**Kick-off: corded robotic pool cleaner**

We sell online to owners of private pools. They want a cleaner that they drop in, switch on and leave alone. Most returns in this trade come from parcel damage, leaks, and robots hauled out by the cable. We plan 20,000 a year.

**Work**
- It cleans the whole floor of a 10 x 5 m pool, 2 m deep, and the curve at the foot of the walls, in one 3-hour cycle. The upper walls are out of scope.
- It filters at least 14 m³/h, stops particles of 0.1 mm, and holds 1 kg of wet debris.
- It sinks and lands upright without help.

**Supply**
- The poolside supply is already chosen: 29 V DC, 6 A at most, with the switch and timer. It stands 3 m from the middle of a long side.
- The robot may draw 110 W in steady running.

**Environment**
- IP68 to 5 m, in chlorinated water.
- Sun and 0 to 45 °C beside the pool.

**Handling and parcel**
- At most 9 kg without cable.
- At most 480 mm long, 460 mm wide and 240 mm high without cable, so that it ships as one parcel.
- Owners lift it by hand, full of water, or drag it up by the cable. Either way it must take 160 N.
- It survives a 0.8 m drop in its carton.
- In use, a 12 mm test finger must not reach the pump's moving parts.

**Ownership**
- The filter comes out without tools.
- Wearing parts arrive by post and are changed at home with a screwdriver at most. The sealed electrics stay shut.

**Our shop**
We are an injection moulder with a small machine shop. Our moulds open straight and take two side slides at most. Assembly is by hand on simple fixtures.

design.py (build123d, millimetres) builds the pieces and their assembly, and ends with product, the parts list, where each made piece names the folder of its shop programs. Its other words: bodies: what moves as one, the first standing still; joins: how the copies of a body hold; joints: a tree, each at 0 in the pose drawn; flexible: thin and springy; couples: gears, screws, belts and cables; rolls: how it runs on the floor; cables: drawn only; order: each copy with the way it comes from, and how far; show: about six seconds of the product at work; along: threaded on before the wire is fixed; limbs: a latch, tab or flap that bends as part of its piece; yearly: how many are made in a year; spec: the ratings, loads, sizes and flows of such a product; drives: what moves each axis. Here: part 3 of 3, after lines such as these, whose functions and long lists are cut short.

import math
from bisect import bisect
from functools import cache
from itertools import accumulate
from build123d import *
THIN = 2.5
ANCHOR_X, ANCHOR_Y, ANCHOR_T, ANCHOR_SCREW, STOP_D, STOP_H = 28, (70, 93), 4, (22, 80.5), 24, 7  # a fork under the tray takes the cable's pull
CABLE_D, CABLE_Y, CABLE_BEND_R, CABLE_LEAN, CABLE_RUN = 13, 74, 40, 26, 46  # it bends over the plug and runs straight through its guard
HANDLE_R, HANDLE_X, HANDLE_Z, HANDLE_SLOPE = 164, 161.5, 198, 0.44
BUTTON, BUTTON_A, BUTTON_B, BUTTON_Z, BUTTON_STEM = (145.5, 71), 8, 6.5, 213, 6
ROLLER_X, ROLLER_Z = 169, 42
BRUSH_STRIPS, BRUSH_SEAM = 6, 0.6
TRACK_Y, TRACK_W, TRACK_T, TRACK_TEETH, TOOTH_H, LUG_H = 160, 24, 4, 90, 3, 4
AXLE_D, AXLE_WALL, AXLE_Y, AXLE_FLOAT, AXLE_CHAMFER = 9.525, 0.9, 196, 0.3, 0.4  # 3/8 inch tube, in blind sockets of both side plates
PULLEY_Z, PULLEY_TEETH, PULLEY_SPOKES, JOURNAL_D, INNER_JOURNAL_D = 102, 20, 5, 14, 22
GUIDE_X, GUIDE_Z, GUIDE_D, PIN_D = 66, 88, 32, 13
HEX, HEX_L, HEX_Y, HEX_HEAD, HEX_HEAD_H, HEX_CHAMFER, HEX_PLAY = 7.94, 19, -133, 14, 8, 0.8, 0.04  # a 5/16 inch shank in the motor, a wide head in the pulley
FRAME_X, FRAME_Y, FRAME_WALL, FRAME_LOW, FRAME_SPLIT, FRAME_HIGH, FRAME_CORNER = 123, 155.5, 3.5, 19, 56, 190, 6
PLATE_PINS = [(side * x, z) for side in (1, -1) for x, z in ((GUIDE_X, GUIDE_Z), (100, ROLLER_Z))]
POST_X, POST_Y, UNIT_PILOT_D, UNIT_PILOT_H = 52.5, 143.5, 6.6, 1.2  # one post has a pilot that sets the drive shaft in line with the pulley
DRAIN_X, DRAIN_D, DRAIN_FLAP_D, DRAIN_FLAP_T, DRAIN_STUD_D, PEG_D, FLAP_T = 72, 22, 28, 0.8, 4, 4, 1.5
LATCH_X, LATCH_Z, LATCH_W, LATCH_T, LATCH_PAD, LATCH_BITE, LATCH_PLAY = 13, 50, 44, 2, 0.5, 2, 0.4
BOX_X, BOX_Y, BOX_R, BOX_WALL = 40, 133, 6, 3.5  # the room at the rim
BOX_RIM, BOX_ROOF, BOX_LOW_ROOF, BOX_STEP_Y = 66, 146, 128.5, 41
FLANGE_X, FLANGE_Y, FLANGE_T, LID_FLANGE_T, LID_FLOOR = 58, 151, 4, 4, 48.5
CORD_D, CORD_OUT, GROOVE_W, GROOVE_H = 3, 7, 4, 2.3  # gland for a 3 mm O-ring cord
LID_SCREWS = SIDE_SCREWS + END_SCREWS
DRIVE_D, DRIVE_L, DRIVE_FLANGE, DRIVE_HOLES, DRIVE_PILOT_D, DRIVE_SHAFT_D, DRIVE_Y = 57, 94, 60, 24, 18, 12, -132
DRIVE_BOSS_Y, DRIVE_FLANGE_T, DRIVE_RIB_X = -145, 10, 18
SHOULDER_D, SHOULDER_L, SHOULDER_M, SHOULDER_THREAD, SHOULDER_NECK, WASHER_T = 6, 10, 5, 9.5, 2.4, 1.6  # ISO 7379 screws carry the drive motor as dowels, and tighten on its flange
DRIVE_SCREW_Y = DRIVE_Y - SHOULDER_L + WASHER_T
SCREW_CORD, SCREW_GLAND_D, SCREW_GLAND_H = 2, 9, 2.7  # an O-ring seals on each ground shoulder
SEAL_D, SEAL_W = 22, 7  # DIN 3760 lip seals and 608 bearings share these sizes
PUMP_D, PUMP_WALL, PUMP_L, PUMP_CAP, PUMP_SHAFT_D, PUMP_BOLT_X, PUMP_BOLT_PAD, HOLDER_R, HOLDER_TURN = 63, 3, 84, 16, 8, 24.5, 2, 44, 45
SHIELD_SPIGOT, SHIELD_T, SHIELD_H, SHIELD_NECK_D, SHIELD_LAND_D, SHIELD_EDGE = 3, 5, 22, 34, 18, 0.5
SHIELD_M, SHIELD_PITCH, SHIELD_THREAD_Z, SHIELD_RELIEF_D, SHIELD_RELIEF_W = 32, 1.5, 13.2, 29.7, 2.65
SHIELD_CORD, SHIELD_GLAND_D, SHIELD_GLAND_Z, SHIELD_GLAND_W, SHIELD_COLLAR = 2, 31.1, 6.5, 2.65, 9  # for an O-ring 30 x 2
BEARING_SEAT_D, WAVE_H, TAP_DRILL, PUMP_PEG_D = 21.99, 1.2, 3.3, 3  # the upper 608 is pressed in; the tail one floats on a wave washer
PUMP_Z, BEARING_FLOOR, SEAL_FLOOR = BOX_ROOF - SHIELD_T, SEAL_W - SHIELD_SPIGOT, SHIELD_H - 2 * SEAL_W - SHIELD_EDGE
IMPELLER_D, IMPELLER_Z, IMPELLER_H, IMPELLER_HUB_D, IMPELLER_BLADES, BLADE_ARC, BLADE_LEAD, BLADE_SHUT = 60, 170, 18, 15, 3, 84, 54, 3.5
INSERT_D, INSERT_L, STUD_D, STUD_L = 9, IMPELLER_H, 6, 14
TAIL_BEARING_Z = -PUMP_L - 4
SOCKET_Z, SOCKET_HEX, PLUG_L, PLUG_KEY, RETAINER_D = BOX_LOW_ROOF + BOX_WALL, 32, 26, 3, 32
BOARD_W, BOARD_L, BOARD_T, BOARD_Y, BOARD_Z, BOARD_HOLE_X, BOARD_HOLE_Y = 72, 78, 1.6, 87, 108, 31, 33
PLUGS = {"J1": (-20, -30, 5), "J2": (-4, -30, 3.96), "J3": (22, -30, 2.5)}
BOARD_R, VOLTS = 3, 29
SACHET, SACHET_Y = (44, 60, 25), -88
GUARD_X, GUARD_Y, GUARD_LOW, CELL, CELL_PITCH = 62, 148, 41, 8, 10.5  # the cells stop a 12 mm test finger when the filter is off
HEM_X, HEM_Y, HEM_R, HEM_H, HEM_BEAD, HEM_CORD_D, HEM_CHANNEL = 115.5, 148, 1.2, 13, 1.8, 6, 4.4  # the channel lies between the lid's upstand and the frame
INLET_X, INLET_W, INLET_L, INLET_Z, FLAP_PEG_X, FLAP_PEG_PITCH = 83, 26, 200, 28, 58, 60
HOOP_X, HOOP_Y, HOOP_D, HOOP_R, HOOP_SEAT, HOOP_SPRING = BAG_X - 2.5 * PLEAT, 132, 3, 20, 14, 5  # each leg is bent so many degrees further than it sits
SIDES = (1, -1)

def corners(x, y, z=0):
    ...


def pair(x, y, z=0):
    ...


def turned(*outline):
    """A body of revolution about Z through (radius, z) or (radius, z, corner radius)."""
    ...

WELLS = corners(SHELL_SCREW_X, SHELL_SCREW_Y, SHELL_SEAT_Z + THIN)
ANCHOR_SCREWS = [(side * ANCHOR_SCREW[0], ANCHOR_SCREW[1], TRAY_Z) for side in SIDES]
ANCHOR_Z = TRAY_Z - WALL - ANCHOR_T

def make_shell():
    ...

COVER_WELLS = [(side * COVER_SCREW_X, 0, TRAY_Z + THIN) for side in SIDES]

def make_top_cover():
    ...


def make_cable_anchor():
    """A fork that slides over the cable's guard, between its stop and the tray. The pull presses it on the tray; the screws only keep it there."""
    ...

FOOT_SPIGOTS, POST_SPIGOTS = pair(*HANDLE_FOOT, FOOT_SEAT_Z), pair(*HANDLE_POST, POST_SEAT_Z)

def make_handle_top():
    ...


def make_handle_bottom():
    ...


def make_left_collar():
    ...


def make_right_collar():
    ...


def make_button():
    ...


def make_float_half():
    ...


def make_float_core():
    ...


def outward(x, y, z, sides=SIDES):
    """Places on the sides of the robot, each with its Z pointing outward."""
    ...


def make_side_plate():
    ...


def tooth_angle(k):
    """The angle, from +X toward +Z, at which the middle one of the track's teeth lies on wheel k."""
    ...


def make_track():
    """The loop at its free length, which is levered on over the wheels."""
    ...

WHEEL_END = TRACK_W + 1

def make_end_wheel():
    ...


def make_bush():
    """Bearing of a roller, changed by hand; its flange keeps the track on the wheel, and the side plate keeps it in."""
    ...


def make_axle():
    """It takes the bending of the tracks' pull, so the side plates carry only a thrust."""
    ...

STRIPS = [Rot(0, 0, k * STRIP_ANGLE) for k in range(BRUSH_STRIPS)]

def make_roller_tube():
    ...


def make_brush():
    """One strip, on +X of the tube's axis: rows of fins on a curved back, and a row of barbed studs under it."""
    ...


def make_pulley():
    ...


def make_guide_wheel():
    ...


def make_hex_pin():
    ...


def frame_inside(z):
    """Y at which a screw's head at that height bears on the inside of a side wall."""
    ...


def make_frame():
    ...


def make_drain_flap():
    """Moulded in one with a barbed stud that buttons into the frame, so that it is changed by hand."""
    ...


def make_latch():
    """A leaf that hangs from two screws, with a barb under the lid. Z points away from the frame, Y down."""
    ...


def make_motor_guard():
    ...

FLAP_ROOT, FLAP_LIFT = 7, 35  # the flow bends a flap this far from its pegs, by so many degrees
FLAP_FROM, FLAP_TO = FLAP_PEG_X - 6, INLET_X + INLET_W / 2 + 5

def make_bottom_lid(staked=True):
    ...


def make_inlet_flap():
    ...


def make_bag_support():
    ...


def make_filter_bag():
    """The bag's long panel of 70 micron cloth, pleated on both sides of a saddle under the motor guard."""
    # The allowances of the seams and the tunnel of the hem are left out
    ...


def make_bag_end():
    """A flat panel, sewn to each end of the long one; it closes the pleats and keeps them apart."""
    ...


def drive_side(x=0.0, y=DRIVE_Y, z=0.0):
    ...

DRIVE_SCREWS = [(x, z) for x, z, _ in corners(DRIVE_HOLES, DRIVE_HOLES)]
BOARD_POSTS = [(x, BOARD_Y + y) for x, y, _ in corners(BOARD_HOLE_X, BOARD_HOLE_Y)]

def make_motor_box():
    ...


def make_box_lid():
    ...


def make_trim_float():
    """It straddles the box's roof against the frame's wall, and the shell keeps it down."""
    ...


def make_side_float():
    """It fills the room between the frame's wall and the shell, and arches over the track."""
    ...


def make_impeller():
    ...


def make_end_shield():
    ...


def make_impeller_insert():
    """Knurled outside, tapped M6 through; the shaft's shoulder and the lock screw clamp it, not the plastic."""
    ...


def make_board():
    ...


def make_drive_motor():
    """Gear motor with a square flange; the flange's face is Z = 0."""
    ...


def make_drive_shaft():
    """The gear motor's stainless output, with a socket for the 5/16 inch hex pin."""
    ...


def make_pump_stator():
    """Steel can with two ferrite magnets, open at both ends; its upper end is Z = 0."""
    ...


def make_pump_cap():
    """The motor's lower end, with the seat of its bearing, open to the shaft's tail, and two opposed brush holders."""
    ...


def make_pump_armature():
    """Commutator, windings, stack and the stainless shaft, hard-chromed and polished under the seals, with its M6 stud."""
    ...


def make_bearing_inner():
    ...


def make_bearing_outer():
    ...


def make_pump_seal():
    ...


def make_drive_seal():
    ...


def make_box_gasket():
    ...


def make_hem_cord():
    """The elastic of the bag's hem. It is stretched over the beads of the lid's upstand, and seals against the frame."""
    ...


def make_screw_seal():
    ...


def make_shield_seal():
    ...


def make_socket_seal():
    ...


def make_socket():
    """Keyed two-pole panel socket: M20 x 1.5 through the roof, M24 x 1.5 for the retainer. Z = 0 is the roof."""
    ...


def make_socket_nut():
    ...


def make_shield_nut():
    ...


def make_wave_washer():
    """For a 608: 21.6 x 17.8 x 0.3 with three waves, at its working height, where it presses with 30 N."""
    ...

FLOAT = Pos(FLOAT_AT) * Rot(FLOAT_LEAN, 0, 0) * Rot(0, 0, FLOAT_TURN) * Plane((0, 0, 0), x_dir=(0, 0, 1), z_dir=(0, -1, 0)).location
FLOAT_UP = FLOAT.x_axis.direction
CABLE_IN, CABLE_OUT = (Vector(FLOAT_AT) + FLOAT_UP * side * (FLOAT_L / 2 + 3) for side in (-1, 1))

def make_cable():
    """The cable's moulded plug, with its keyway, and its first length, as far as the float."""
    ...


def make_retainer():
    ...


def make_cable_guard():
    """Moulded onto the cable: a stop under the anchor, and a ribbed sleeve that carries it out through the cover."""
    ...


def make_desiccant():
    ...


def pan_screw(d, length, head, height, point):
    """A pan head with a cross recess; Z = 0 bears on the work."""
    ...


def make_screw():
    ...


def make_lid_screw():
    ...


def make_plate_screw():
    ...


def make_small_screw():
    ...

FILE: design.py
def make_drive_screw():
    """ISO 7379; Z = 0 is the end of its shoulder."""
    r, core, neck, head = SHOULDER_D / 2, SHOULDER_M / 2, 1.93, SHOULDER_L + 4.5
    with BuildPart() as screw:
        add(turned((0, -SHOULDER_THREAD), (core - 0.5, -SHOULDER_THREAD), (core, 0.5 - SHOULDER_THREAD), (core, -SHOULDER_NECK), (neck, -SHOULDER_NECK), (neck, 0), (r - 0.2, 0), (r, 0.2),
                   (r, SHOULDER_L - 2), (r - 0.18, SHOULDER_L - 2), (r - 0.18, SHOULDER_L), (5, SHOULDER_L), (5, head - 0.4), (4.6, head), (0, head)))
        with BuildSketch(Plane.XY.offset(head)):
            RegularPolygon(1.5, 6, major_radius=False)
        extrude(amount=-2.4, mode=Mode.SUBTRACT)
    return screw.part


def make_drive_washer():
    return turned((3.2, 0), (6, 0), (6, WASHER_T), (3.2, WASHER_T))  # ISO 7089, M6


def make_pump_bolt():
    return pan_screw(4, 90, 8, 3.1, False)


def make_lock_screw():
    return pan_screw(3, 12, 8, 2.2, False)


# ---------------------------------------------------------------- assembly

HALF_TURNS = [Rot(0, 0, 180), Rot(0, 0, 0)]  # front (-X) and rear, or right (-Y) and left
FLIP = Rot(180, 0, 0)
FLOAT_HALVES = [FLOAT, FLOAT * FLIP]
ROLLERS = [Pos(side * ROLLER_X, 0, ROLLER_Z) * Rot(0, 180 - tooth_angle(k), 0) for side, k in ((-1, 4), (1, 0))]
PULLEYS = Pos(0, 0, PULLEY_Z) * Rot(0, -tooth_angle(2), 0)
PUMP = Pos(0, 0, PUMP_Z)
SOCKET = Pos(0, CABLE_Y, SOCKET_Z)
BOARD = Pos(0, BOARD_Y, BOARD_Z) * Rot(0, 180, 0)
RIGHT_LEFT = (-1, 1)


def across(y):
    return outward(0, y, 0, RIGHT_LEFT)


if __name__ == "__main__":
    handle_top, handle_bottom, left_collar, right_collar, button = make_handle_top(), make_handle_bottom(), make_left_collar(), make_right_collar(), make_button()
    side_plate, track, pulley, guide_wheel, end_wheel, bush = make_side_plate(), make_track(), make_pulley(), make_guide_wheel(), make_end_wheel(), make_bush()
    roller_tube, brush, latch, drain_flap, inlet_flap, bag_support = make_roller_tube(), make_brush(), make_latch(), make_drain_flap(), make_inlet_flap(), make_bag_support()
    float_half, float_core, bearing_inner, bearing_outer = make_float_half(), make_float_core(), make_bearing_inner(), make_bearing_outer()
    screw, lid_screw, plate_screw, small_screw = make_screw(), make_lid_screw(), make_plate_screw(), make_small_screw()
    drive_screw, drive_washer, screw_seal, pump_bolt, pump_seal = make_drive_screw(), make_drive_washer(), make_screw_seal(), make_pump_bolt(), make_pump_seal()
    axle, bag_end = make_axle(), make_bag_end()
    assembly = Compound(children=[
        Location() * make_frame(),  # Frame-1
        Location() * make_shell(),  # Shell-1
        Location() * make_top_cover(),  # Top cover-1
        *[turn * handle_top for turn in HALF_TURNS],  # Handle top
        *[turn * handle_bottom for turn in HALF_TURNS],  # Handle bottom
        *[turn * left_collar for turn in HALF_TURNS],  # Left collar
        *[turn * right_collar for turn in HALF_TURNS],  # Right collar
        *[turn * Pos(at) * button for turn in HALF_TURNS for at in pair(*BUTTON, BUTTON_Z)],  # Handle button
        *[turn * side_plate for turn in HALF_TURNS],  # Side plate
        *[Pos(0, y, 0) * Rot(90, 0, 0) * track for y in (-TRACK_Y, TRACK_Y + TRACK_W)],  # Track
        *[PULLEYS * side * pulley for side in across(TRACK_Y)],  # Pulley
        *[Pos(x, 0, GUIDE_Z) * side * guide_wheel for side in across(TRACK_Y + TRACK_W / 2) for x in (-GUIDE_X, GUIDE_X)],  # Guide wheel
        *[roller * Rot(90, 0, 0) * roller_tube for roller in ROLLERS],  # Roller tube
        *[roller * Rot(90, 0, 0) * strip * brush for roller in ROLLERS for strip in STRIPS],  # Brush
        *[Pos(roller.position) * Rot(90, 0, 0) * axle for roller in ROLLERS],  # Roller axle
        *[roller * side * end_wheel for roller in ROLLERS for side in across(TRACK_Y)],  # End wheel
        *[roller * side * bush for roller in ROLLERS for side in across(TRACK_Y + WHEEL_END)],  # Roller bush
        PULLEYS * across(-HEX_Y)[0] * make_hex_pin(),  # Hex pin-1
        *[turn * outward(0, FRAME_Y + LATCH_PAD, LATCH_Z)[0] * latch for turn in HALF_TURNS],  # Latch
        *[place * drain_flap for x in (-DRAIN_X, DRAIN_X) for place in outward(x, FRAME_Y, ROLLER_Z, RIGHT_LEFT)],  # Drain flap
        Location() * make_motor_guard(),  # Motor guard-1
        Location() * make_bottom_lid(),  # Bottom lid-1
        *[turn * Pos(FLAP_PEG_X, 0, INLET_Z) * inlet_flap for turn in HALF_TURNS],  # Inlet flap
        *[turn * Pos(HOOP_X, 0, FRAME_LOW) * bag_support for turn in HALF_TURNS],  # Bag support
        Location() * make_filter_bag(),  # Filter bag-1
        *[turn * Pos(0, -HEM_Y, 0) * Rot(90, 0, 0) * bag_end for turn in HALF_TURNS],  # Bag end
        Pos(0, 0, FRAME_LOW + HEM_CORD_D / 2) * make_hem_cord(),  # Hem cord-1
        Location() * make_trim_float(),  # Trim float-1
        Location() * make_side_float(),  # Side float-1
        *[half * float_half for half in FLOAT_HALVES],  # Float half
        *[half * float_core for half in FLOAT_HALVES],  # Float core
        Location() * make_motor_box(),  # Motor box-1
        Location() * make_box_lid(),  # Box lid-1
        Pos(0, 0, BOX_RIM + GROOVE_H / 2) * make_box_gasket(),  # Box gasket-1
        Pos(0, SACHET_Y, LID_FLOOR) * make_desiccant(),  # Desiccant-1
        drive_side() * make_drive_motor(),  # Drive motor-1
        PULLEYS * across(-DRIVE_Y)[0] * make_drive_shaft(),  # Drive motor shaft-1
        drive_side(y=DRIVE_BOSS_Y + SEAL_W + 0.3) * make_drive_seal(),  # Drive seal-1
        PUMP * make_pump_stator(),  # Pump stator-1
        PUMP * make_pump_cap(),  # Pump brush cap-1
        PUMP * make_pump_armature(),  # Pump armature-1
        PUMP * make_end_shield(),  # Pump end shield-1
        PUMP * Pos(0, 0, SHIELD_GLAND_Z + SHIELD_GLAND_W / 2) * make_shield_seal(),  # Shield seal-1
        Pos(0, 0, BOX_ROOF + SHIELD_COLLAR) * make_shield_nut(),  # Shield nut-1
        PUMP * Pos(0, 0, TAIL_BEARING_Z - WAVE_H) * make_wave_washer(),  # Wave washer-1
        PUMP * Pos(0, 0, -SHIELD_SPIGOT) * bearing_inner,  # Pump bearing inner ring-1
        PUMP * Pos(0, 0, -SHIELD_SPIGOT) * bearing_outer,  # Pump bearing outer ring-1
        PUMP * Pos(0, 0, TAIL_BEARING_Z) * bearing_inner,  # Pump tail bearing inner ring-1
        PUMP * Pos(0, 0, TAIL_BEARING_Z) * bearing_outer,  # Pump tail bearing outer ring-1
        *[PUMP * Pos(0, 0, SEAL_FLOOR + k * SEAL_W) * pump_seal for k in range(2)],  # Pump seal
        Pos(0, 0, IMPELLER_Z) * make_impeller(),  # Impeller-1
        Pos(0, 0, IMPELLER_Z) * make_impeller_insert(),  # Impeller insert-1
        Pos(0, 0, IMPELLER_Z + IMPELLER_H) * make_lock_screw(),  # Impeller lock screw-1
        BOARD * make_board(),  # Control board-1
        SOCKET * make_socket(),  # Cable socket-1
        SOCKET * Pos(0, 0, 0.75) * make_socket_seal(),  # Socket seal-1
        SOCKET * Pos(0, 0, -BOX_WALL) * make_socket_nut(),  # Socket nut-1
        Location() * make_cable(),  # Cable-1
        SOCKET * make_retainer(),  # Plug retainer-1
        Location() * make_cable_guard(),  # Cable guard-1
        Location() * make_cable_anchor(),  # Cable anchor-1
        *[PUMP * Pos(side * PUMP_BOLT_X, 0, -PUMP_L - PUMP_BOLT_PAD) * FLIP * pump_bolt for side in SIDES],  # Pump bolt
        *[drive_side(x, DRIVE_Y, z) * drive_screw for x, z in DRIVE_SCREWS],  # Drive motor screw
        *[drive_side(x, DRIVE_SCREW_Y, z) * drive_washer for x, z in DRIVE_SCREWS],  # Drive motor washer
        *[drive_side(x, DRIVE_SCREW_Y + SCREW_GLAND_H - SCREW_CORD / 2, z) * screw_seal for x, z in DRIVE_SCREWS],  # Screw seal
        *[Pos(x, y, BOARD_Z - BOARD_T) * FLIP * small_screw for x, y in BOARD_POSTS],  # Board screw
        *[Pos(x, y, BOX_RIM - LID_FLANGE_T) * FLIP * lid_screw for x, y in LID_SCREWS],  # Box screw
        *[Pos(at) * screw for at in corners(POST_X, POST_Y, BOX_RIM + FLANGE_T)],  # Unit screw
        *[Pos(at) * FLIP * screw for at in corners(POST_X, POST_Y, GUARD_LOW)],  # Guard screw
        *[outward(x, frame_inside(z), z, [side])[0] * FLIP * plate_screw for side in RIGHT_LEFT for x, z in PLATE_PINS],  # Side plate screw
        *[outward(x, frame_inside(LATCH_Z), LATCH_Z, [side])[0] * FLIP * small_screw for side in RIGHT_LEFT for x in (-LATCH_X, LATCH_X)],  # Latch screw
        *[turn * Pos(x, y, z - THIN) * FLIP * screw for turn in HALF_TURNS for x, y, z in FOOT_SPIGOTS + POST_SPIGOTS],  # Handle screw
        *[Pos(at) * screw for at in WELLS],  # Shell screw
        *[Pos(at) * screw for at in COVER_WELLS],  # Cover screw
        *[Pos(at) * small_screw for at in ANCHOR_SCREWS],  # Anchor screw
    ])


WHITE, BLUE, BLACK = "#e9eaf2 plastic", "#6f97d6 plastic", "black plastic"
A4 = {"material": "stainless steel 316", "finish": "stainless steel"}
DRIVE_MOTOR = "planetary gear motor 57 mm, brushed DC 24 V 20 W, 60:1, 50 rpm, 2 N m, stainless output, suppressed"
PUMP_MOTOR = "brushed DC motor 63 mm as a part set for a maker's own end shield, 24 V 80 W, 2800 rpm, 0.2 N m, hard-chromed stainless shaft, suppressed"
CABLE = "floating cable 2 x 1.5 mm2, 15 m, with keyed moulded plug 2 poles 60 V 10 A IP68, retainer and moulded strain relief"


def made(folder, material, finish, **more):
    return {"folder": folder, "material": material, "finish": finish, **more}


def thread(male, d, pitch, low, high, x=0, y=0):
    return {"male": male, "d": d, "pitch": pitch, "from": [x, y, low], "to": [x, y, high]}


def copies(name, *numbers):
    """One number n stands for 1 to n."""
    return [f"{name}-{k}" for k in (numbers if len(numbers) > 1 else range(1, numbers[0] + 1))]


def put(names, way=None, travel=None, **more):
    step = {"put": [names] if isinstance(names, str) else names, **more}
    return {**step, "from": list(way), "travel": travel} if way else step


def hinge(name, at, axis):
    return {"name": name, "type": "hinge", "on": "frame", "moves": name, "at": list(at), "axis": list(axis)}


def lead(colour, *points):
    return {"d": 2.2, "finish": f"{colour} rubber", "through": [["frame", list(at), list(way)] for at, way in points]}


def pad(plug, pin):
    """The place of a plug's first or second lead."""
    x, y, pitch = PLUGS[plug]
    return (-x - (pin - 1.5) * pitch, BOARD_Y + y, BOARD_Z - BOARD_T)


UP, DOWN, LEFT, RIGHT = (0, 0, 1), (0, 0, -1), (0, 1, 0), (0, -1, 0)
FLOAT_OUT, FLOAT_BACK = FLOAT.z_axis.direction, -FLOAT.z_axis.direction
GUIDES = [(x, side * (TRACK_Y + TRACK_W / 2), GUIDE_Z) for side in RIGHT_LEFT for x in (-GUIDE_X, GUIDE_X)]
HOLDER = (HOLDER_R - 4) * math.cos(math.radians(HOLDER_TURN))
HOLDER_Z = PUMP_Z - PUMP_L + 14
DRIVE_TAIL = DRIVE_Y + DRIVE_L
TERMINAL_Z = SOCKET_Z - 17
STUD_TIP = IMPELLER_Z - PUMP_Z + STUD_L


def brush_strips(k):
    return copies("Brush", 2 * BRUSH_STRIPS)[(k - 1) * BRUSH_STRIPS:k * BRUSH_STRIPS]


def roller_group(k):
    return {"group": f"roller {k}", "steps": [
        put(f"Roller tube-{k}"),
        *[put(name, (ROLLERS[k - 1] * Rot(90, 0, 0) * strip).x_axis.direction, 20) for name, strip in zip(brush_strips(k), STRIPS)],
        put(f"End wheel-{2 * k - 1}", RIGHT, 40),
        put(f"End wheel-{2 * k}", LEFT, 40),
        put(f"Roller axle-{k}", LEFT, 2 * AXLE_Y)]}


def handle_group(k):
    return {"group": f"handle {k}", "steps": [
        put(f"Handle bottom-{k}"),
        put(f"Handle top-{k}", UP, 60),
        put([f"Left collar-{k}", f"Right collar-{k}"], DOWN, 25),
        put(copies("Handle button", 2 * k - 1, 2 * k), UP, 12)]}


product = {
    "name": "Robotic pool cleaner, corded, tracked, works under water",
    "yearly": 20000,
    "pieces": {
        "Frame": made("frame", "ABS", WHITE),
        "Shell": made("shell", "ASA", WHITE),
        "Top cover": made("top_cover", "ASA", BLUE),
        "Handle top": made("handle_top", "ASA", BLUE),
        "Handle bottom": made("handle_bottom", "ASA", BLUE),
        "Left collar": made("left_collar", "ASA", BLUE),
        "Right collar": made("right_collar", "ASA", BLUE),
        "Handle button": made("button", "rubber EPDM", "black rubber"),
        "Side plate": made("side_plate", "ASA", BLUE),
        "Track": made("track", "TPU", "#5f8fd4 plastic"),
        "Pulley": made("pulley", "acetal (POM)", WHITE),
        "Guide wheel": made("guide_wheel", "acetal (POM)", WHITE),
        "Roller tube": made("roller_tube", "PVC", "grey plastic"),
        "Brush": made("brush", "TPE", "#5f8fd4 plastic"),
        "Roller axle": made("axle", "stainless steel 316", "stainless steel"),
        "End wheel": made("end_wheel", "acetal (POM)", WHITE),
        "Roller bush": made("bush", "acetal (POM)", WHITE),
        "Hex pin": made("hex_pin", "stainless steel 316", "stainless steel"),
        "Latch": made("latch", "acetal (POM)", WHITE),
        "Drain flap": made("drain_flap", "TPE", "black rubber"),
        "Motor guard": made("motor_guard", "PP", "light grey plastic"),
        "Bottom lid": made("bottom_lid", "ABS", WHITE, set=True),
        "Inlet flap": made("inlet_flap", "rubber EPDM", "black rubber"),
        "Bag support": made("bag_support", "stainless steel 316", "stainless steel"),
        "Filter bag": made("filter_bag", "fabric", "white fabric"),
        "Bag end": made("bag_end", "fabric", "white fabric"),
        "Cable anchor": made("cable_anchor", "acetal (POM)", WHITE),
        "Float half": made("float_half", "ASA", WHITE),
        "Float core": made("float_core", "foam", "white foam"),
        "Trim float": made("trim_float", "foam", "white foam"),
        "Side float": made("side_float", "foam", "white foam"),
        "Motor box": made("motor_box", "PP-GF30", BLACK),
        "Box lid": made("box_lid", "PP-GF30", BLACK),
        "Pump end shield": made("end_shield", "aluminium 6061-T6", "anodised aluminium", threads=[
            thread(True, SHIELD_M, SHIELD_PITCH, SHIELD_THREAD_Z, SHIELD_H), *[thread(False, 4, 0.7, -SHIELD_SPIGOT, SHIELD_T, side * PUMP_BOLT_X) for side in SIDES]]),
        "Impeller": made("impeller", "PP-GF30", "#e8dcae plastic"),
        "Impeller insert": made("impeller_insert", "stainless steel 316", "stainless steel", threads=[thread(False, STUD_D, 1, 0, INSERT_L)]),
        "Control board": made("board", "FR4", "green plastic"),
        "Drive motor": {"bought": DRIVE_MOTOR, "material": "steel and aluminium", "finish": "aluminium", "grams": 1150, "threads": [thread(False, SHOULDER_M, 0.8, 0, -DRIVE_FLANGE_T, x, y) for x, y in DRIVE_SCREWS]},
        "Drive motor shaft": {"bought": DRIVE_MOTOR, **A4, "grams": 30},
        "Pump stator": {"bought": PUMP_MOTOR, "material": "steel and ferrite", "finish": "zinc steel", "grams": 610},
        "Pump brush cap": {"bought": PUMP_MOTOR, "material": "PBT-GF30", "finish": "dark grey plastic", "grams": 60},

        "Pump armature": {"bought": PUMP_MOTOR, "material": "stainless steel 316", "finish": "copper", "grams": 560, "threads": [thread(True, STUD_D, 1, IMPELLER_Z - PUMP_Z, STUD_TIP), thread(False, 3, 0.5, STUD_TIP, STUD_TIP - 9)]},
        "Pump tail bearing inner ring": {"bought": PUMP_MOTOR, "material": "bearing steel 100Cr6", "finish": "steel", "grams": 4},
        "Pump tail bearing outer ring": {"bought": PUMP_MOTOR, "material": "bearing steel 100Cr6", "finish": "steel", "grams": 8},
        "Pump bearing inner ring": {"bought": "BEARING 608"},
        "Pump bearing outer ring": {"bought": "BEARING 608"},
        "Wave washer": {"bought": PUMP_MOTOR, "material": "spring steel", "finish": "steel", "grams": 0.3, "flexible": True},
        # Two in tandem, with silicone grease between them: the outer takes the grit, the inner runs clean
        "Pump seal": {"bought": "rotary shaft seal 8 x 22 x 7, pressure type (BABSL), 3 bar at 3000 rpm, nbr, stainless spring", "material": "rubber NBR", "finish": "black rubber", "grams": 5},
        "Shield seal": {"bought": "ORING 30x2", "material": "rubber EPDM"},
        "Shield nut": {"bought": "gland lock nut M32 x 1.5, anodised aluminium", "material": "aluminium 6061-T6", "finish": "anodised aluminium", "grams": 3.5, "threads": [thread(False, SHIELD_M, SHIELD_PITCH, 0, 4)]},
        "Drive seal": {"bought": "rotary shaft seal 12 x 22 x 7, type A, nbr, stainless spring", "material": "rubber NBR", "finish": "black rubber", "grams": 4},
        "Box gasket": {"bought": "O-ring 228 x 3, EPDM", "material": "rubber EPDM", "finish": "black rubber", "grams": 6},
        "Hem cord": {"bought": "elastic cord 6 mm, closed-cell EPDM sponge, joined to a loop", "material": "foam", "finish": "black rubber", "grams": 15},
        "Screw seal": {"bought": "ORING 6x2", "material": "rubber EPDM"},
        "Socket seal": {"bought": "ORING 22x2", "material": "rubber EPDM"},
        "Desiccant": {"bought": "silica gel sachet 40 g", "material": "paper", "finish": "#c9a273 paint", "grams": 40},
        "Cable socket": {"bought": "sealed panel socket, keyed, 2 poles 60 V 10 A IP68", "material": "PBT-GF30", "finish": BLACK, "grams": 16, "threads": [thread(True, 20, 1.5, 0, -12), thread(False, 24, 1.5, 18, 9)]},
        "Socket nut": {"bought": "gland lock nut M20 x 1.5", "material": "PA6", "finish": BLACK, "grams": 2, "threads": [thread(False, 20, 1.5, 0, -6)]},
        "Cable": {"bought": CABLE, "material": "TPU", "finish": "#2c3596 plastic", "grams": 50},  # drawn and weighed as far as the float
        "Plug retainer": {"bought": CABLE, "material": "acetal (POM)", "finish": WHITE, "grams": 7, "threads": [thread(True, 24, 1.5, 10, 19)]},
        "Cable guard": {"bought": CABLE, "material": "TPU", "finish": "#2c3596 plastic", "grams": 4},
        "Pump bolt": {"bought": "pan head tie bolt M4 x 90, with thread lock", **A4, "grams": 10, "threads": [thread(True, 4, 0.7, -65, -90)]},
        "Drive motor screw": {"bought": "shoulder screw ISO 7379 6 x 10, M5, with thread lock", **A4, "grams": 6, "threads": [thread(True, SHOULDER_M, 0.8, -SHOULDER_NECK, -SHOULDER_THREAD)]},
        "Drive motor washer": {"bought": "ISO7089 M6", **A4},
        "Impeller lock screw": {"bought": "flange head screw M3 x 12, left-hand, cross recess", **A4, "grams": 1, "threads": [thread(True, 3, 0.5, 0, -12)]},
        "Box screw": {"bought": "TAPPING 3.9x16", **A4},
        "Side plate screw": {"bought": "TAPPING 3.9x38", **A4},
        **{f"{place} screw": {"bought": "TAPPING 3.9x13", **A4} for place in ("Unit", "Guard", "Handle", "Shell", "Cover")},
        **{f"{place} screw": {"bought": "TAPPING 2.9x13", **A4} for place in ("Board", "Latch", "Anchor")},
    },
    "bodies": {
        "frame": ["Frame-1"],
        "drive": ["Drive motor shaft-1", "Hex pin-1", "Pulley-1"],
        "front roller": ["Roller tube-1", *brush_strips(1), *copies("End wheel", 1, 2), *copies("Roller bush", 1, 2)],
        "rear roller": ["Roller tube-2", *brush_strips(2), *copies("End wheel", 3, 4), *copies("Roller bush", 3, 4)],
        "idle pulley": ["Pulley-2"],
        **{f"guide {k}": [f"Guide wheel-{k}"] for k in range(1, 5)},
        "impeller": ["Pump armature-1", "Pump bearing inner ring-1", "Pump tail bearing inner ring-1", "Impeller-1", "Impeller insert-1", "Impeller lock screw-1"],
    },
    "joins": [
        *[[f"{name}-{k}", f"Handle bottom-{k}", "weld"] for name in ("Handle top", "Left collar", "Right collar") for k in (1, 2)],  # ultrasonic; the energy directors aren't drawn
        *[[f"Handle button-{k}", f"Handle top-{(k + 1) // 2}", "press"] for k in range(1, 5)],
        *[[strip, f"Roller tube-{k}", "press"] for k in (1, 2) for strip in brush_strips(k)],  # by its barbed studs
        *[[flap, "Frame-1", "press"] for flap in copies("Drain flap", 4)],  # by its barbed stud
        *[[hoop, "Bottom lid-1", "press"] for hoop in copies("Bag support", 2)],  # the legs' own spring holds them in their sockets too
        *[[panel, "Filter bag-1", "sew"] for panel in copies("Bag end", 2)],
        *[["Hem cord-1", panel, "sew"] for panel in ("Filter bag-1", *copies("Bag end", 2))],
        ["Hem cord-1", "Bottom lid-1", "press"],
        *[["Bottom lid-1", flap, "stake"] for flap in copies("Inlet flap", 2)],
        *[["Bottom lid-1", latch, "snap"] for latch in copies("Latch", 2)],
        ["Drive seal-1", "Motor box-1", "press"],
        *[[name, "Pump end shield-1", "press"] for name in ("Pump bearing outer ring-1", *copies("Pump seal", 2))],
        ["Pump bearing inner ring-1", "Pump armature-1", "press"],  # up to the shaft's shoulder, by a sleeve through the shield's empty seal bore, with the shaft's tail on the anvil
        ["Impeller-1", "Impeller insert-1", "overmould"],
        ["Side float-1", "Shell-1", "glue"],  # with a polyurethane sealant
        ["Float half-1", "Float half-2", "snap"],
        *[[half, "Cable-1", "clamp"] for half in copies("Float half", 2)],
    ],
    "joints": [
        hinge("drive", (0, -TRACK_Y, PULLEY_Z), LEFT),
        hinge("front roller", (-ROLLER_X, 0, ROLLER_Z), LEFT),
        hinge("rear roller", (ROLLER_X, 0, ROLLER_Z), LEFT),
        hinge("idle pulley", (0, TRACK_Y, PULLEY_Z), LEFT),
        *[hinge(f"guide {k}", at, LEFT) for k, at in enumerate(GUIDES, 1)],
        hinge("impeller", (0, 0, BOX_ROOF), UP),
    ],
    "couples": [
        {"follows": "front roller", "drive": "drive", "between": ["End wheel-1", "Pulley-1"], "belt": "Track-1"},
        {"follows": "rear roller", "drive": "drive", "between": ["End wheel-3", "Pulley-1"], "belt": "Track-1"},
        {"follows": "idle pulley", "drive": "front roller", "between": ["Pulley-2", "End wheel-2"], "belt": "Track-2"},
        # No track is crossed: the guide wheels ride on its back and so turn the other way
        *[{"follows": f"guide {k}", "drive": joint, "between": [f"Guide wheel-{k}", wheel], "belt": f"Track-{(k + 1) // 2}", "crossed": True}
          for k, (joint, wheel) in enumerate([("drive", "Pulley-1"), ("drive", "Pulley-1"), ("idle pulley", "Pulley-2"), ("rear roller", "End wheel-4")], 1)],
    ],
    "drives": [
        {"joint": "drive", "by": ["Drive motor-1", "Drive motor shaft-1"], "rated": 2, "peak": 4, "speed": 300},
        {"joint": "impeller", "by": ["Pump stator-1", "Pump armature-1"], "rated": 0.2, "peak": 0.5, "speed": 16800},
    ],
    "limbs": [{"name": f"{end} inlet flap", "of": f"Inlet flap-{k}", "box": [[FLAP_ROOT, -INLET_L, -1], [FLAP_TO, INLET_L, FLAP_T + 1]],
               "at": [side * (FLAP_PEG_X + FLAP_ROOT), 0, INLET_Z + FLAP_T / 2], "axis": [0, -side, 0], "range": [0, FLAP_LIFT]}
              for k, end, side in ((1, "front", -1), (2, "rear", 1))],
    "rolls": {"along": [1, 0, 0], "wheels": [["front roller", *brush_strips(1)], ["rear roller", *brush_strips(2)]], "driven_by": "front roller"},
    # Supply: 29 V DC, 6 A from the poolside unit, whose switch is the stop; floating cable, keyed socket, lead to J1, fuse F1 of 5 A, and Q2, which blocks a reversed supply.
    # Pump motor: 24 V mean by PWM, 3.3 A at its rated torque, from transistor Q1 by J2. Amplifier U4 reads shunt R1 at 0.4 V/A; at the start U2 limits it to 8.3 A, which takes under 5 A from the supply.
    # Drive motor: 24 V mean by PWM, 0.8 A, limited to 1.7 A at its peak torque, from H-bridge U3 by J3; shunt R5 tells U2 of a stall.
    # Logic: 5 V, 10 mA from U1, for controller U2 and the tilt switch SW1, which stands upright on the board's back.
    "cables": [
        {"d": CABLE_D, "finish": "#2c3596 plastic", "through": [["frame", list(CABLE_OUT), list(FLOAT_UP)], ["frame", list(CABLE_OUT + (0, -4, 75)), list(UP)]]},
        *[lead(colour, ((x, CABLE_Y, TERMINAL_Z), RIGHT), ((pad("J1", pin)[0], 52, TERMINAL_Z), RIGHT), ((pad("J1", pin)[0], 41, 92), DOWN), ((*pad("J1", pin)[:2], 92), UP), (pad("J1", pin), UP))
          for colour, x, pin in (("red", 4, 1), ("black", -4, 2))],
        lead("red", ((HOLDER, HOLDER, HOLDER_Z), UP), ((HOLDER - 10, HOLDER + 14, HOLDER_Z + 4), (-1, 1, 0)), ((*pad("J2", 1)[:2], 92), UP), (pad("J2", 1), UP)),
        lead("black", ((-HOLDER, -HOLDER, HOLDER_Z), UP), ((-35.5, -14, HOLDER_Z + 9), LEFT), ((-35.5, 14, HOLDER_Z + 5), LEFT), ((-16, 44, HOLDER_Z), (1, 1, 0)), ((*pad("J2", 2)[:2], 92), UP), (pad("J2", 2), UP)),
        *[lead(colour, ((-22, DRIVE_TAIL, z), LEFT), ((-35.5, -10, z), LEFT), ((-35.5, 14, z - 3), LEFT), ((pad("J3", pin)[0] - 2, 44, 80), LEFT), ((*pad("J3", pin)[:2], 92), UP), (pad("J3", pin), UP))
          for colour, z, pin in (("white", 98, 1), ("blue", 93, 2))],
    ],
    "order": [
        put("Frame-1"),
        put("Latch-1", RIGHT, 20),
        put("Latch-2", LEFT, 20),
        put(copies("Latch screw", 1, 2), LEFT, 20),
        put(copies("Latch screw", 3, 4), RIGHT, 20),
        put(copies("Drain flap", 1, 3), RIGHT, 12),
        put(copies("Drain flap", 2, 4), LEFT, 12),
        {"group": "end shield", "steps": [put("Pump end shield-1"), put(["Pump bearing inner ring-1", "Pump bearing outer ring-1"], DOWN, 15)]},
        {"group": "pump motor", "steps": [
            put(["Pump stator-1", "Pump brush cap-1", "Pump armature-1", "Pump tail bearing inner ring-1", "Pump tail bearing outer ring-1", "Wave washer-1"]),
            put("@end shield", UP, 55),
            put(copies("Pump bolt", 2), DOWN, 100),
            put("Pump seal-1", UP, 45),
            put("Pump seal-2", UP, 40),
            put("Shield seal-1", in_place="opened")]},
        {"group": "box lid", "steps": [put("Box lid-1"), put("Desiccant-1", UP, 25)]},
        {"group": "impeller", "steps": [put("Impeller insert-1"), put("Impeller-1", UP, 25)]},  # moulded over the insert, not pushed on
        {"group": "motor unit", "steps": [
            put("Motor box-1"),
            put("Drive seal-1", RIGHT, 15),
            put("Socket seal-1", UP, 25),
            put("Cable socket-1", UP, 40),
            put("Socket nut-1", DOWN, 70),
            put(["Drive motor-1", "Drive motor shaft-1"], path=[[0, 20, 0], [0, 0, -80]]),
            put(copies("Screw seal", 4), RIGHT, 15),
            put(copies("Drive motor washer", 4), RIGHT, 15),
            put(copies("Drive motor screw", 4), RIGHT, 30),
            put("@pump motor", DOWN, 125),
            put("Shield nut-1", UP, 35),
            put("Control board-1", DOWN, 60),
            put(copies("Board screw", 4), DOWN, 60),
            put("Box gasket-1", DOWN, 20),
            put("@box lid", DOWN, 30),
            put(copies("Box screw", len(LID_SCREWS)), DOWN, 30),
            put("@impeller", UP, 25),
            put("Impeller lock screw-1", UP, 15)]},
        put("@motor unit", UP, 140),
        put(copies("Unit screw", 4), UP, 120),
        put("Hex pin-1", RIGHT, 55),
        put(["Pulley-1", *copies("Guide wheel", 1, 2)], RIGHT, 40),
        put(["Pulley-2", *copies("Guide wheel", 3, 4)], LEFT, 40),
        roller_group(1),
        roller_group(2),
        put("@roller 1", DOWN, 60),  # the rollers lie in the fixture's cradles until the side plates are on
        put("@roller 2", DOWN, 60),
        put("Track-1", RIGHT, 45),
        put("Track-2", LEFT, 45),
        put(copies("Roller bush", 1, 3), RIGHT, 35),
        put(copies("Roller bush", 2, 4), LEFT, 35),
        put("Side plate-1", RIGHT, 40),
        put("Side plate-2", LEFT, 40),
        put(copies("Side plate screw", 4), LEFT, 45),
        put(copies("Side plate screw", 5, 6, 7, 8), RIGHT, 45),
        put("Motor guard-1", DOWN, 180),
        put(copies("Guard screw", 4), DOWN, 45),
        handle_group(1),
        handle_group(2),
        {"group": "shell", "steps": [
            put("Shell-1"),
            put("@handle 1", UP, 90),
            put("@handle 2", UP, 90),
            put(copies("Handle screw", 8), DOWN, 120),
            put("Side float-1", DOWN, 90)]},
        put("Trim float-1", UP, 110),
        put("@shell", UP, 160),
        put(copies("Shell screw", 4), UP, 40),
        put(["Cable-1", "Plug retainer-1", "Cable guard-1"], UP, 85),
        put("Cable anchor-1", path=[[0, -26, 0], [0, 0, 25]]),
        put(copies("Anchor screw", 2), UP, 20),
        put("Top cover-1", path=[[0, 0, 25], [0, -30, 0]]),
        put(copies("Cover screw", 2), UP, 25),
        *[{"group": f"float {k}", "steps": [put(f"Float half-{k}"), put(f"Float core-{k}", way, 40)]} for k, way in ((1, FLOAT_BACK), (2, FLOAT_OUT))],
        put("@float 1", FLOAT_OUT, 40),
        put("@float 2", FLOAT_BACK, 40),
        {"group": "bag", "steps": [put("Filter bag-1"), put("Bag end-1", LEFT, 10), put("Bag end-2", RIGHT, 10), put("Hem cord-1", in_place="threaded")]},
        {"group": "filter", "steps": [
            put("Bottom lid-1"),
            put(copies("Inlet flap", 2), UP, 15),
            put(copies("Bag support", 2), UP, 25),
            put("@bag", UP, 125)]},
        put("@filter", DOWN, 165),
    ],
    "show": [
        {"move": {"impeller": 1080, "front inlet flap": FLAP_LIFT, "rear inlet flap": FLAP_LIFT}, "seconds": 0.8},
        {"move": {"impeller": 5400, "drive": -540}, "seconds": 2, "steady": True},
        {"move": {"impeller": 6480}, "seconds": 0.7},
        {"move": {"impeller": 11880, "drive": 180}, "seconds": 2.5, "steady": True},
    ],
    "spec": {
        "grams": 8000,
        "volts": VOLTS,
        "watts": 110,
        "ip": 68,
        "depth_m": 5,
        "use": "outdoor, wet, swimming pool",
        "celsius": [0, 45],  # beside the pool; the water has 18 to 32
        "loads": [
            {"on": "Handle bottom-2", "newtons": 160, "way": list(UP), "at": [HANDLE_X, 0, HANDLE_Z - 12]},  # lifted out full of water
            {"on": "Cable anchor-1", "newtons": 160, "way": list(UP), "at": [STOP_D / 2 - 2, ANCHOR_SCREW[1], ANCHOR_Z]},  # hauled up by its cable
        ],
    },
}
